**Background**

Laboratory staff lay hand pipettes on the bench between uses. Liquid then runs back into the barrel, and the cones touch dirty surfaces. We need a holder that mounts at the front edge of a shelf and keeps two pipettes side by side, within reach.

**Goals**

- Hold two pipettes upright, tips touching nothing, with at least 3 mm between handles.
- Let one hand take a pipette off with at most 15 mm of lift.
- Keep a pipette on through repeated 2 N side knocks.
- Carry two of the heaviest pipettes for years, 12 N shared between both places for a minute, and a 10 N upward snag on the front.
- Leave no surface that a cloth can't reach after a spill.

**Constraints**

- Pipettes: 84 to 203 g; handles 22 to 27 mm wide. A finger hook about 18 mm wide points backwards and rests on the user's finger about 21 mm behind the handle's axis. Its tip droops 3 to 10 mm, depending on make. The pipette's tip ends about 190 mm below the hook.
- Shelf: flat, smooth top, at least 55 mm deep; front face of any thickness; edge square or rounded to 2 mm; no lip. It may not be drilled.
- Room for the holder itself: 100 mm along the shelf, 25 mm above it.
- The user mounts it without tools.
- Indoors, 5 to 40 °C. Wiped with water, mild detergent and, briefly, 70% ethanol. Not sterilised.
- 10,000 a year.
- The maker is a plastics moulder with plain two-plate tools, without slides. Its only hand work is trimming and packing.

# The design

**What hangs, and where the weight acts**

The heaviest pipette weighs 0.203 × 9.81 = 2 N, so two make 4 N. That is little for any plastic part. The difficulty is that the weight hangs ahead of the shelf, day and night, and I may not drill. I expect the fixing to settle the layout.

First, how to hold a pipette. A sprung clip round the handle is the obvious choice, but the handles run from 22 to 27 mm. A jaw that grips the smallest has to spread 5 mm for the largest, and the user pulls against it every time. The finger hook is already there, so I hang the pipette by it and let gravity do the holding. Each place gets a saddle for the hook and an upright trough below it for the handle. Nothing latches.

**Keeping the hook on the saddle**

The pipette's weight acts 21.2 mm ahead of the saddle's crest, so the handle swings back against a lower rail. I put that contact 60 mm below the crest. The rail then pushes with 2 × 21.2 / 60 = 0.71 N, or 0.35 of the weight, and the hook pulls forward on the saddle just as hard. To hold without friction, the saddle must fall towards the rear at atan 0.35, about 19.5°. I let it steepen to about 37° behind the crest.

A compact frame with the rail only 30 mm down would double the push to 0.71 of the weight. It would need 35° at once, which the saddle reaches only well behind its crest. So the frame hangs about 60 mm below the shelf's top. It still ends far above the pipette tips.

The crest stands 13 mm above the tab's underside and the tab is 2.5 mm thick. A hook whose tip reaches right down to the tab is free after 10.5 mm; with 1.5 mm to spare the lift is 12 mm. Cheeks outside and a divider between the places rise up to about 8.5 mm above the saddles, and their sloping flanks lead the hook to the middle. The hooks load the saddles 34 mm apart, so two 27 mm handles have 7 mm between them.

Between saddle and rail the handle needs no support, so each place has a window there, about 23 × 43 mm.

**Holding on to the shelf**

Any clamp has a largest shelf thickness that it takes, and the brief sets no limit. That leaves adhesive on the top: a flat tab lying on the shelf, with the frame's back against the front face.

The pipettes' axes hang 16.7 mm ahead of that face. They tip the holder with 4 × 16.7 = 67 N·mm, or 66 after the holder's own weight. Acrylic foam tape creeps under steady pull, and I work to a long-term guide of 1.7 kPa. So the strip goes as far back as the tab lets it, 24 to 51.5 mm behind the edge, with its centre at 37 mm. It pulls 66 / 37 = 1.8 N over 1930 mm² of bond, which is 0.9 kPa. The same strip right behind the edge would have an arm of about 13 mm and carry some 2.6 kPa.

This only works if the holder tips about the shelf's edge. The strip is 0.5 mm thick and would hold the front of the tab clear of the shelf. On a thin shelf it would then take the whole moment within its own width: 4 N × 54 mm ≈ 215 N·mm, and nearly 30 kPa at the rear edge. Two pads, 0.5 mm high like the strip, therefore run from the frame's back to 7 mm behind it, one near each side.

**One moulding, opened on a slant**

At 10,000 a year, with a moulder, tab and frame become one injection moulding from a single-cavity tool. I choose polycarbonate. It is tough, and foam tape bonds to it, whereas polypropylene would need a primer. It comes in translucent blue, straight from the resin.

The tool may have no slides, and this decides much of the shape. If it opened straight forward, the saddle's falling back would be an undercut. If it opened straight up, the windows would be. So it opens forward and 40° upward, and the piece lies on a roof-shaped core that forms the frame's back and the tab's underside. Everything that faces the shelf or the front has to clear that line:

- The saddle's back, at up to 37°, keeps about 3° of draft. This is also why I can't make it much steeper.
- The window heads climb at 41° towards the front, and their sides widen by 2°. A 1 mm bevel along the back edge ends the head in a blunt land.
- The tab's rear edge is bevelled along the draw. The mould parts at its widest line, 0.5 mm up.

Solid, the hump and uprights would be far too thick to mould without sinks. I core them from the shelf side to 2 mm walls. Two low ribs stand under each saddle, 1.1 mm thick at their free edge. Crests are rounded to 1 mm and the frame's outer edge to 0.7 mm. The gate goes on a hidden face, off the saddles and the bonding area. With its strip, the holder weighs 30.5 g.

The strip is bought double-sided tape, cut on a steel-rule die to the outline of the tab's rear.

**Stresses**

Take 2 N in the middle of a saddle, on a 10 mm band of the 2 mm skin spanning 28 mm. The moment is 2 × 28 / 4 = 14 N·mm on a modulus of 6.7 mm³, or 2.1 MPa. If the bare tab took the whole tipping moment, it would see 67 / (80 × 2.5² / 6) = 0.8 MPa. The cored uprights are much deeper than the tab and see less. With 12 N over both places everything triples, to about 6 MPa; polycarbonate yields near 60.

**From press to shelf**

The shop moulds the holder, trims the gate, checks that the tab is flat and packs it with the strip. The user peels one liner and presses the strip under the rear of the tab, curve to curve. Then the user cleans the shelf, peels the second liner, sets the frame against the edge and presses the tab down. The bond gets 24 hours before pipettes go on.

**Check against the brief**

The model that follows still lacks changes to the saddle and the pads, named below. It can't be released without them, nor before the buyer has answered the question on cleaning.

- Two pipettes upright, tips free: met, to within about 3°. The trough's back is vertical, but from a 27 mm to a 22 mm handle the axis shifts 2.5 mm over the 60 mm between crest and rail. The frame ends well above the tips. Before a tall shelf front, the small handle's tip swings back 2.5 × 190 / 60 = 7.9 mm, which leaves its axis 8.8 mm ahead of the face, more than the cone's radius.
- 3 mm between handles: met, 7 mm.
- Lift of 15 mm at most: met, 12 mm.
- 2 N side knocks: missed. A hook that droops 10 mm should stay on, but one of 3 to 6 mm may walk off under repeated knocks. The saddle is smooth so far, without a ridge or rubber, so that the pipette lifts off freely. That trade gives up a target, so before release the saddle must reach its 37° sooner behind the crest, since the draw allows hardly any steeper back. How tightly the crest can turn has to be worked out, with the 2 mm wall under it and the 3° of draft behind it. Knock tests must then show that shallow hooks, too, stay on, with at most 15 mm of lift.
- Years under 4 N: stress in the plastic is met, at 2.1 MPa against the 14 MPa or so that polycarbonate bears for years. The strip is to be tested for creep at 40 °C. Its average of 0.9 kPa is inside the guide, and so is its rear edge, at about 1.3 kPa. On an edge rounded to 2 mm the holder tips about a line 2 mm further back, and the strip pulls 4 × 18.7 / 35 = 2.1 N. The average rises to 1.1 kPa and the rear edge to 1.1 × 49.5 / 35 = 1.6 kPa, still inside the guide. This is why the tab runs so far back, at the cost of some plastic and tape: a strip that ended at 45.5 mm would see about 2.2 kPa there.
- 12 N for a minute: met, at about 6 MPa. The strip sees about 3 kPa, against a short-term strength near 0.5 MPa.
- 10 N upward snag: met by calculation. 10 N × 59 mm on the strip's modulus of about 8000 mm³, plus the pull itself, gives 0.08 MPa at its front edge, against the same 0.5 MPa. Even the bare tab would see no more than 10 × 59 / 83 = 7 MPa.
- No surface out of reach: missed. The strip closes the hollow under the hump at the rear, but a slit of 17 × 0.5 mm stays open on each side between pad and strip. The cored backs of the uprights and rail are out of reach too, where the shelf's front face covers them. After a spill there, the holder has to be cut free with a thread, washed and given a new strip. My question to the buyer: will that do, with spare strips supplied, or should the holder unlatch from a plate that stays bonded to the shelf, with a latch that withstands the 10 N snag, at the cost of a second moulding and its tool?
- Room: met, 87 of 100 mm along the shelf and about 22 of 25 mm above it. The tab takes 53 mm of the shelf's 55 mm depth.
- Handles of 22 to 27 mm and hooks 18 mm wide: the fit is to be tested on samples, since neither follows a standard.
- 5 to 40 °C: met for the plastic, which softens near 145 °C; for the strip, it rests on the creep test above.
- Shelf of any thickness, no drilling, no tools: met.
- Cleaning: water and mild detergent are met. Brief wipes with 70% ethanol are to be tested on loaded samples. Acetone and strong alkalis craze polycarbonate, so the instructions forbid them.
- No slides: missed at the pads. Their outer flanks spread 2 mm over 8 mm towards the rear, so along the draw they catch the core by 0.5 / tan 40° × 2 / 8 = 0.15 mm, of which their taper gives back only 0.02 mm. These flanks must be redrawn to run straight back.
- No hand work beyond trimming and packing: met.
- 10,000 a year: met, since even at a minute a shot the single cavity needs only some 170 hours.

design.py (build123d, millimetres) builds the pieces and their assembly, and ends with product, the parts list, where each made piece names the folder of its shop programs. Its other words: joins: how the copies of a body hold; order: each copy with the way it comes from, and how far; stands: false if it is held, hung or bolted down; mounted: what a wall, door or bench holds; carries: the load of its use; yearly: how many are made in a year; spec: the ratings, loads, sizes and flows of such a product.

FILE: design.py
from functools import cache
from math import hypot, radians, tan

from build123d import *


# The holder's origin lies midway along the corner of the frame's back (y = 0) and the tab's underside (z = 0).
WALL = 2
DRAW = 40  # the mould opens forward and this steeply upward, so it needs no slide
DRAFT = 2
EDGE_R = 0.7  # the frame's outer edge and the tab's upper edge
RIM_R = 1  # crests of cheeks and divider
FOOT_R = 0.5  # hump to tab
CORE_R = 0.5  # inside corners and rib roots
FRAME_DROP = 60

# Shield, from the lower rail over the top into the tab: a section's origin (y, z), its tilt, and the points (x, depth) that guide its curve.
SHIELD = [
    (2, -65, -35, [(18.5, 0), (33, 4), (35.5, 14)]),
    (-9, -51, -25, [(20, 5), (33.5, 8), (36.5, 16)]),
    (-20, -33, -12, [(26.5, 3.5), (35.5, 8.5), (37, 23)]),
    (-23.5, -11, 0, [(30, 1.5), (34.5, 8), (40, 27)]),
    (-18.5, 11.5, 35, [(34, -1), (36.5, 3.5), (40.5, 29)]),
    (-3.5, 23, 65, [(33.5, -7), (33.5, -0.5), (42, 34)]),
    (9, 14.5, 90, [(26, -2), (31.5, -5), (41.5, 20)]),
    *[(y, z, 100, [(25, -3.5), (33, -3.5), (39.5, 13)]) for y, z in ((19, 6.5), (28, -0.5), (37, -7.5))],  # the hump's rear foot
]

# Trough for one pipette: the cradle takes the handle, the saddle the finger hook (neither follows a standard).
CRADLE = [(2.5, -24), (3.5, -13), (4.5, -9.5), (11, -2.5), (21, 1), (30, -5.5), (32.5, -10.5), (39, -24)]
BROW = [(3.5, -23), (3.5, -12), (8, -3.5), (8.5, -3), (20.5, 1), (28, -2.5), (29, -3), (38.5, -23)]
SADDLE = [(3.5, -19), (4, -8), (8, -3), (8.5, -2.5), (18, 1), (27.5, -2.5), (28.5, -3), (32.5, -19)]
NAPE = [(2, -14), (3, -5), (5, -1), (8.5, 0), (13, 1), (26.5, -0.5), (29.5, -2.5), (31.5, -14)]
TAIL = [(3, -14), (4.5, -5), (6, -1.5), (9.5, 0.5), (17, 1), (25, 0), (27.5, -3), (30.5, -14)]
CRADLE_Y = -3.5
TROUGH = [
    (CRADLE_Y, -66, 0, CRADLE),
    (CRADLE_Y, -40, 0, CRADLE),
    (CRADLE_Y, -14, 0, BROW),
    (-5.5, 4, 10, BROW),
    (2, 14, 65, SADDLE),
    (8.5, 13, 115, NAPE),
    (24, 1.5, 125, TAIL),
    (42, -12.5, 125, TAIL),
]

# Window at its narrowest (x, z), from the middle of its sill round by the cheek.
WINDOW = [
    (17, -43.5), (24.5, -42), (27.5, -39), (28, -32), (28, -14), (28, -7), (28, -3.5), (24.5, -2.5),
    (15, -0.5), (8, -0.5), (5.3, -2), (5.3, -6), (5.3, -14), (5.5, -33), (5.5, -41), (9, -44),
]
WINDOW_DEPTH = 20
WINDOW_R = 0.5
HEAD_Z = -10  # above this, the window's wall climbs to the front
HEAD_SLOPE = DRAW + 1
WINDOW_BEVEL = 1  # all along the window's back edge; it ends the head in a blunt land

# Top of the tab (x, y): the left side up to the pointed corner, and on round the rear.
TAB_T = 2.5
TAB_FRONT = -WINDOW_BEVEL  # where the mould parts round the frame
CHEEK_X = 38.3  # where its sides run into the cheeks
TAB_SIDE = [(-CHEEK_X, TAB_FRONT), (-42, 8), (-43, 17), (-43, 28), (-42, 44.5)]
TAB_REAR = [TAB_SIDE[-1], (-24, 48), (2, 50.5), (22, 48.5), (35, 41), (42, 27), (42, 11), (CHEEK_X, TAB_FRONT)]
TAB_SPREAD = 1.01
TAB_LAND = 0.5  # height of the tab's widest line, where the mould parts

# Crease down the middle of the divider's lower half and the lower rail (z, depth).
CREASE = [(-26, -0.2), (-33, 0.2), (-40, 0.2), (-47, 0.2), (-54, 0.2), (-61, -0.1)]
CREASE_R = 0.8

RIB_X = (11.5, 22)  # two ribs under each saddle
RIB_Z, RIB_T = 9.5, 1.1  # their free edge
RIB_L, RIB_H = 30, 5  # the saddle's wall trims them
RIB_TAPER = 1.6  # 1 degree of draft along the draw

# Strip of double-sided acrylic foam tape, cut to the tab's rear (x, y, corner radius): 0.9 kPa under two of the heaviest pipettes
STRIP = [(-42, 0, 1), (41, 0, 1), (33, 27.5, 27), (-5, 27.5, 100), (-41, 22, 1)]
STRIP_L, STRIP_W = STRIP[1][0] - STRIP[0][0], STRIP[2][1]
STRIP_T = 0.5
STRIP_Y = 24  # its straight front edge

# Two pads (x, y), as high as the strip, run into the frame's back, so that the holder bears on the shelf's very edge
PAD = [(37, TAB_FRONT), (38, TAB_FRONT), (40, 7), (38, 7)]

HOOK_X, HOOK_Y, HOOK_Z = 17, 4.5, 13  # the saddle's crest, which the finger hook passes over
HOOK_CLEAR = 1.5
HOOK_LIFT = HOOK_Z - TAB_T + HOOK_CLEAR  # frees even a hook whose tip reaches down to the tab
HANDLE_Y, HANDLE_Z = -16.7, -47  # a handle's axis, and where it leans on the lower rail
PIPETTE_N = 2  # the heaviest pipette
LEAN_N = PIPETTE_N * (HOOK_Y - HANDLE_Y) / (HOOK_Z - HANDLE_Z)  # its hook pulls the saddle forward, its handle pushes the rail back


def guided(points):
    spans = len(points) - 3
    return Edge.make_bspline(points, [0] * 3 + list(range(spans + 1)) + [spans] * 3, 3)


def shifted(guide, by):
    """The guide points, moved to the left of their way."""
    legs = [(b - a).normalized().rotate(Axis.Z, 90) for a, b in zip(guide, guide[1:])]
    return [point + (a + b) * by / (1 + a.dot(b)) for point, a, b in zip(guide, legs[:1] + legs, legs + legs[-1:])]


def blended(rows):
    """Twice as many rows, with the corners between them eased."""
    out = [rows[0]]
    for a, b, c in zip(rows, rows[1:], rows[2:] + [None]):
        out.append([(p + q) / 2 for p, q in zip(a, b)])
        out.append([(p + 6 * q + r) / 8 for p, q, r in zip(a, b, c)] if c else b)
    return out


def lofted(rows, inset=0):
    """A smooth solid through tilted arches; inset moves its skin towards the shelf."""
    rows = [[Vector(0, y, z), tilt, *map(Vector, guide)] for y, z, tilt, guide in rows]
    sections = []
    for crown, tilt, *guide in blended(blended(rows)):
        arch = guided(shifted(guide, inset))
        sections.append(Pos(crown) * Rot(X=-tilt) * Wire([arch, Edge.make_line(arch @ 1, arch @ 0)]))
    return Solid.make_loft(sections)


def shield(inset=0):
    return lofted([(*place, [(-x, d) for x, d in half[::-1]] + [(0, 0)] + half) for *place, half in SHIELD], inset)


def pair(shape):
    return [shape, shape.mirror(Plane.YZ)]


def shelf_side(top=0):
    """All that lies behind the frame and under the tab."""
    return Solid.make_box(400, 200, 200, Plane((-200, 0, top - 200)))


def window(wall=0):
    """Ahead of the bevel, sides and sill widen by the draft and the head climbs along the draw."""
    ring = [Vector(point) for point in WINDOW[-1:] + WINDOW + WINDOW[:1]]
    sections = []
    for y in (0, -WINDOW_DEPTH) if wall else (WINDOW_BEVEL / 2, -WINDOW_BEVEL, -WINDOW_DEPTH):
        ahead = -WINDOW_BEVEL - y
        wider = max(wall + ahead * tan(radians(DRAFT)), -ahead)
        climb = (wall / 2 + ahead) * tan(radians(HEAD_SLOPE))
        guide = [(p.X, y, p.Y + climb * (p.Y > HEAD_Z)) for p in shifted(ring, -wider)[1:-1]]
        sections.append(Wire([Edge.make_bspline(guide, range(len(guide) + 1), 3, periodic=True)]))
    return Solid.make_loft(sections, ruled=True)


def tab():
    """Widest at its land; above that, the rear edge is bevelled along the draw."""
    bevel = (TAB_T - TAB_LAND) / tan(radians(DRAW - DRAFT))
    with BuildPart() as plate:
        for z, wide, back in ((0, 1, bevel - TAB_LAND / 2), (TAB_LAND, TAB_SPREAD, bevel), (TAB_T, 1, 0)):
            side, rear = ([(x * wide, y + back * min((y - TAB_FRONT) / TAB_SIDE[-1][1], 1)) for x, y in line] for line in (TAB_SIDE, TAB_REAR))
            with BuildSketch(Plane.XY.offset(z)) as outline:
                with BuildLine():
                    Spline(side)
                    Spline(rear)
                    Line(rear[-1], side[0])
                make_face()
                fillet(outline.vertices().sort_by(Axis.Y)[-1], RIM_R)
        loft(ruled=True)
        fillet(plate.faces().sort_by(Axis.Z)[-1].edges().sort_by(Axis.Y)[1:], EDGE_R)
    return plate.part


def crease(skin):
    line = []
    for z, depth in CREASE:
        point, normal = skin.find_intersection_points(Axis((0, -FRAME_DROP, z), (0, 1, 0)))[0]
        line.append(point + normal * (CREASE_R - depth))
    path = Edge.make_spline(line)
    return Solid.sweep(Wire.make_circle(CREASE_R, Plane(path @ 0, (1, 0, 0), path % 0)), path)


@cache
def outer_form():
    skin = shield()
    with BuildPart() as form:
        add(skin)
        add([shelf_side(WALL / 2), *pair(lofted(TROUGH))], mode=Mode.SUBTRACT)
        fillet(form.edges().sort_by(SortBy.LENGTH)[-2:], RIM_R)
        fillet(form.edges().sort_by(Axis.Z)[0], EDGE_R)
        add(tab())
        tab_top = form.faces().filter_by(Plane.XY).sort_by(Axis.Z)[-1]
        fillet([edge for edge in form.edges(Select.NEW) if edge in tab_top.edges() and edge.center().Y > WALL], FOOT_R)
        add(pair(window()), mode=Mode.SUBTRACT)
        fillet(form.edges(Select.NEW).sort_by(SortBy.LENGTH)[-2:], WINDOW_R)
        add(crease(skin), mode=Mode.SUBTRACT)
        with BuildSketch():
            Polygon(PAD, align=None)
            mirror(about=Plane.YZ)
        extrude(amount=-STRIP_T, taper=DRAFT)
    return form.part


@cache
def hollow():
    # Hump, uprights and rail are cored out from the shelf's side
    with BuildPart() as room:
        add(shield(WALL))
        add([Pos(Y=WALL / 4) * shelf_side(-WALL / 2), *pair(lofted(TROUGH, WALL))], mode=Mode.SUBTRACT)
        add(pair(window(WALL)), mode=Mode.SUBTRACT)
        with BuildSketch(Plane.XY.offset(RIB_Z)):
            with Locations([(side * x, 0) for x in RIB_X for side in (-1, 1)]):
                Rectangle(RIB_T, RIB_L)
        extrude(amount=RIB_H, taper=-RIB_TAPER, mode=Mode.SUBTRACT)
        corners = room.edges().filter_by(Plane.XY, reverse=True)
        fillet([edge for edge in corners if edge.center().Y < -CORE_R / 2 or edge.center().Z > WALL], CORE_R)
    return room.part


def faces_shelf(face):
    centre, normal = face.center(), face.normal_at()
    return abs(centre.Y * centre.Z) < 1e-4 and normal.Y > normal.Z


def make_holder():
    """A shell: the outer form and the hollow meet only in the frame's back and the tab's underside."""
    form, room = outer_form().faces(), (hollow() - shelf_side()).faces()
    seats, mouths = (faces.filter_by(GeomType.PLANE).filter_by(faces_shelf) for faces in (form, room))
    with BuildPart() as holder:
        add(Solid(Shell([*(form - seats), *(room - mouths), *(Sketch(seats) - mouths).faces()])))
    return holder.part


def make_adhesive_strip():
    with BuildPart() as strip:
        with BuildSketch():
            with BuildLine():
                FilletPolyline([(x, y) for x, y, r in STRIP], radius=[r for x, y, r in STRIP], close=True)
            make_face()
        extrude(amount=STRIP_T)
    return strip.part


if __name__ == "__main__":
    assembly = Compound(children=[
        Location((0, 0, FRAME_DROP)) * make_holder(),  # Holder-1
        Location((0, STRIP_Y, FRAME_DROP - STRIP_T)) * make_adhesive_strip(),  # Adhesive strip-1
    ])

saddles = [[side * HOOK_X, HOOK_Y, FRAME_DROP + HOOK_Z] for side in (-1, 1)]
rails = [[side * HOOK_X, CRADLE_Y, FRAME_DROP + HANDLE_Z] for side in (-1, 1)]
product = {
    "name": "Shelf holder for two pipettes",
    "yearly": 10000,
    "pieces": {
        "Holder": {"folder": "holder", "material": "PC", "finish": "#0a3cb4 translucent plastic"},
        "Adhesive strip": {"folder": "adhesive_strip", "material": "foam", "finish": "clear"},  # solid acrylic foam tape, sold between two liners that the user throws away
    },
    "joins": [["Adhesive strip-1", "Holder-1", "glue"]],  # the tape's own pressure-sensitive adhesive, put on by the user
    "order": [{"put": ["Holder-1"]}, {"put": ["Adhesive strip-1"], "from": [0, 0, -1], "travel": FRAME_DROP + 10}],
    "stands": False,
    "mounted": ["Adhesive strip-1"],  # the holder's pads and back also bear on the shelf, unfastened
    "carries": [{"on": ["Holder-1"], "newtons": 2 * PIPETTE_N}],
    "spec": {
        "size": [87, 75, 82],
        "grams": 30.5,
        "mates": [],  # hook, handle and shelf follow no standard
        "wetted": [],
        "meets": ["water", "mild detergent", "ethanol"],
        "range_c": [5, 40],
        "loads": [
            *[{"on": "Holder-1", "newtons": hypot(PIPETTE_N, LEAN_N), "way": [0, -LEAN_N, -PIPETTE_N], "at": at} for at in saddles],
            *[{"on": "Holder-1", "newtons": LEAN_N, "way": [0, 1, 0], "at": at} for at in rails],
        ],
        "acts": [
            {"act": "peel liner off strip", "mate": "release liner", "from": 0, "to": STRIP_L, "at": [STRIP[0][0], STRIP_Y, FRAME_DROP - STRIP_T], "hold": "Holder-1", "by": ["adhesive"],
             "curve": [[0, 0], [2, 3], [5, 1.5], [STRIP_L - 10, 1.5], [STRIP_L, 0]], "source": "usual value"},
            {"act": "press tab onto shelf", "mate": "shelf", "from": 0, "to": 0.1, "grip": "Holder-1", "at": [0, STRIP_Y + STRIP_W / 2, FRAME_DROP + TAB_T], "by": ["adhesive"],
             "curve": [[0, 0], [0.1, 60]], "source": "usual value"},
            {"act": "hang pipette on saddle", "mate": "pipette", "from": HOOK_LIFT, "to": 0, "at": saddles[0], "hold": "Holder-1", "by": ["weight of the pipette"],
             "curve": [[HOOK_LIFT, -PIPETTE_N], [0.5, -PIPETTE_N], [0, 0]], "source": "worked"},
            {"act": "take pipette off saddle", "mate": "pipette", "from": 0, "to": HOOK_LIFT, "at": saddles[0], "hold": "Holder-1", "by": ["weight of the pipette"],
             "curve": [[0, 0], [0.5, PIPETTE_N], [HOOK_LIFT, PIPETTE_N]], "source": "worked"},
        ],
    },
}
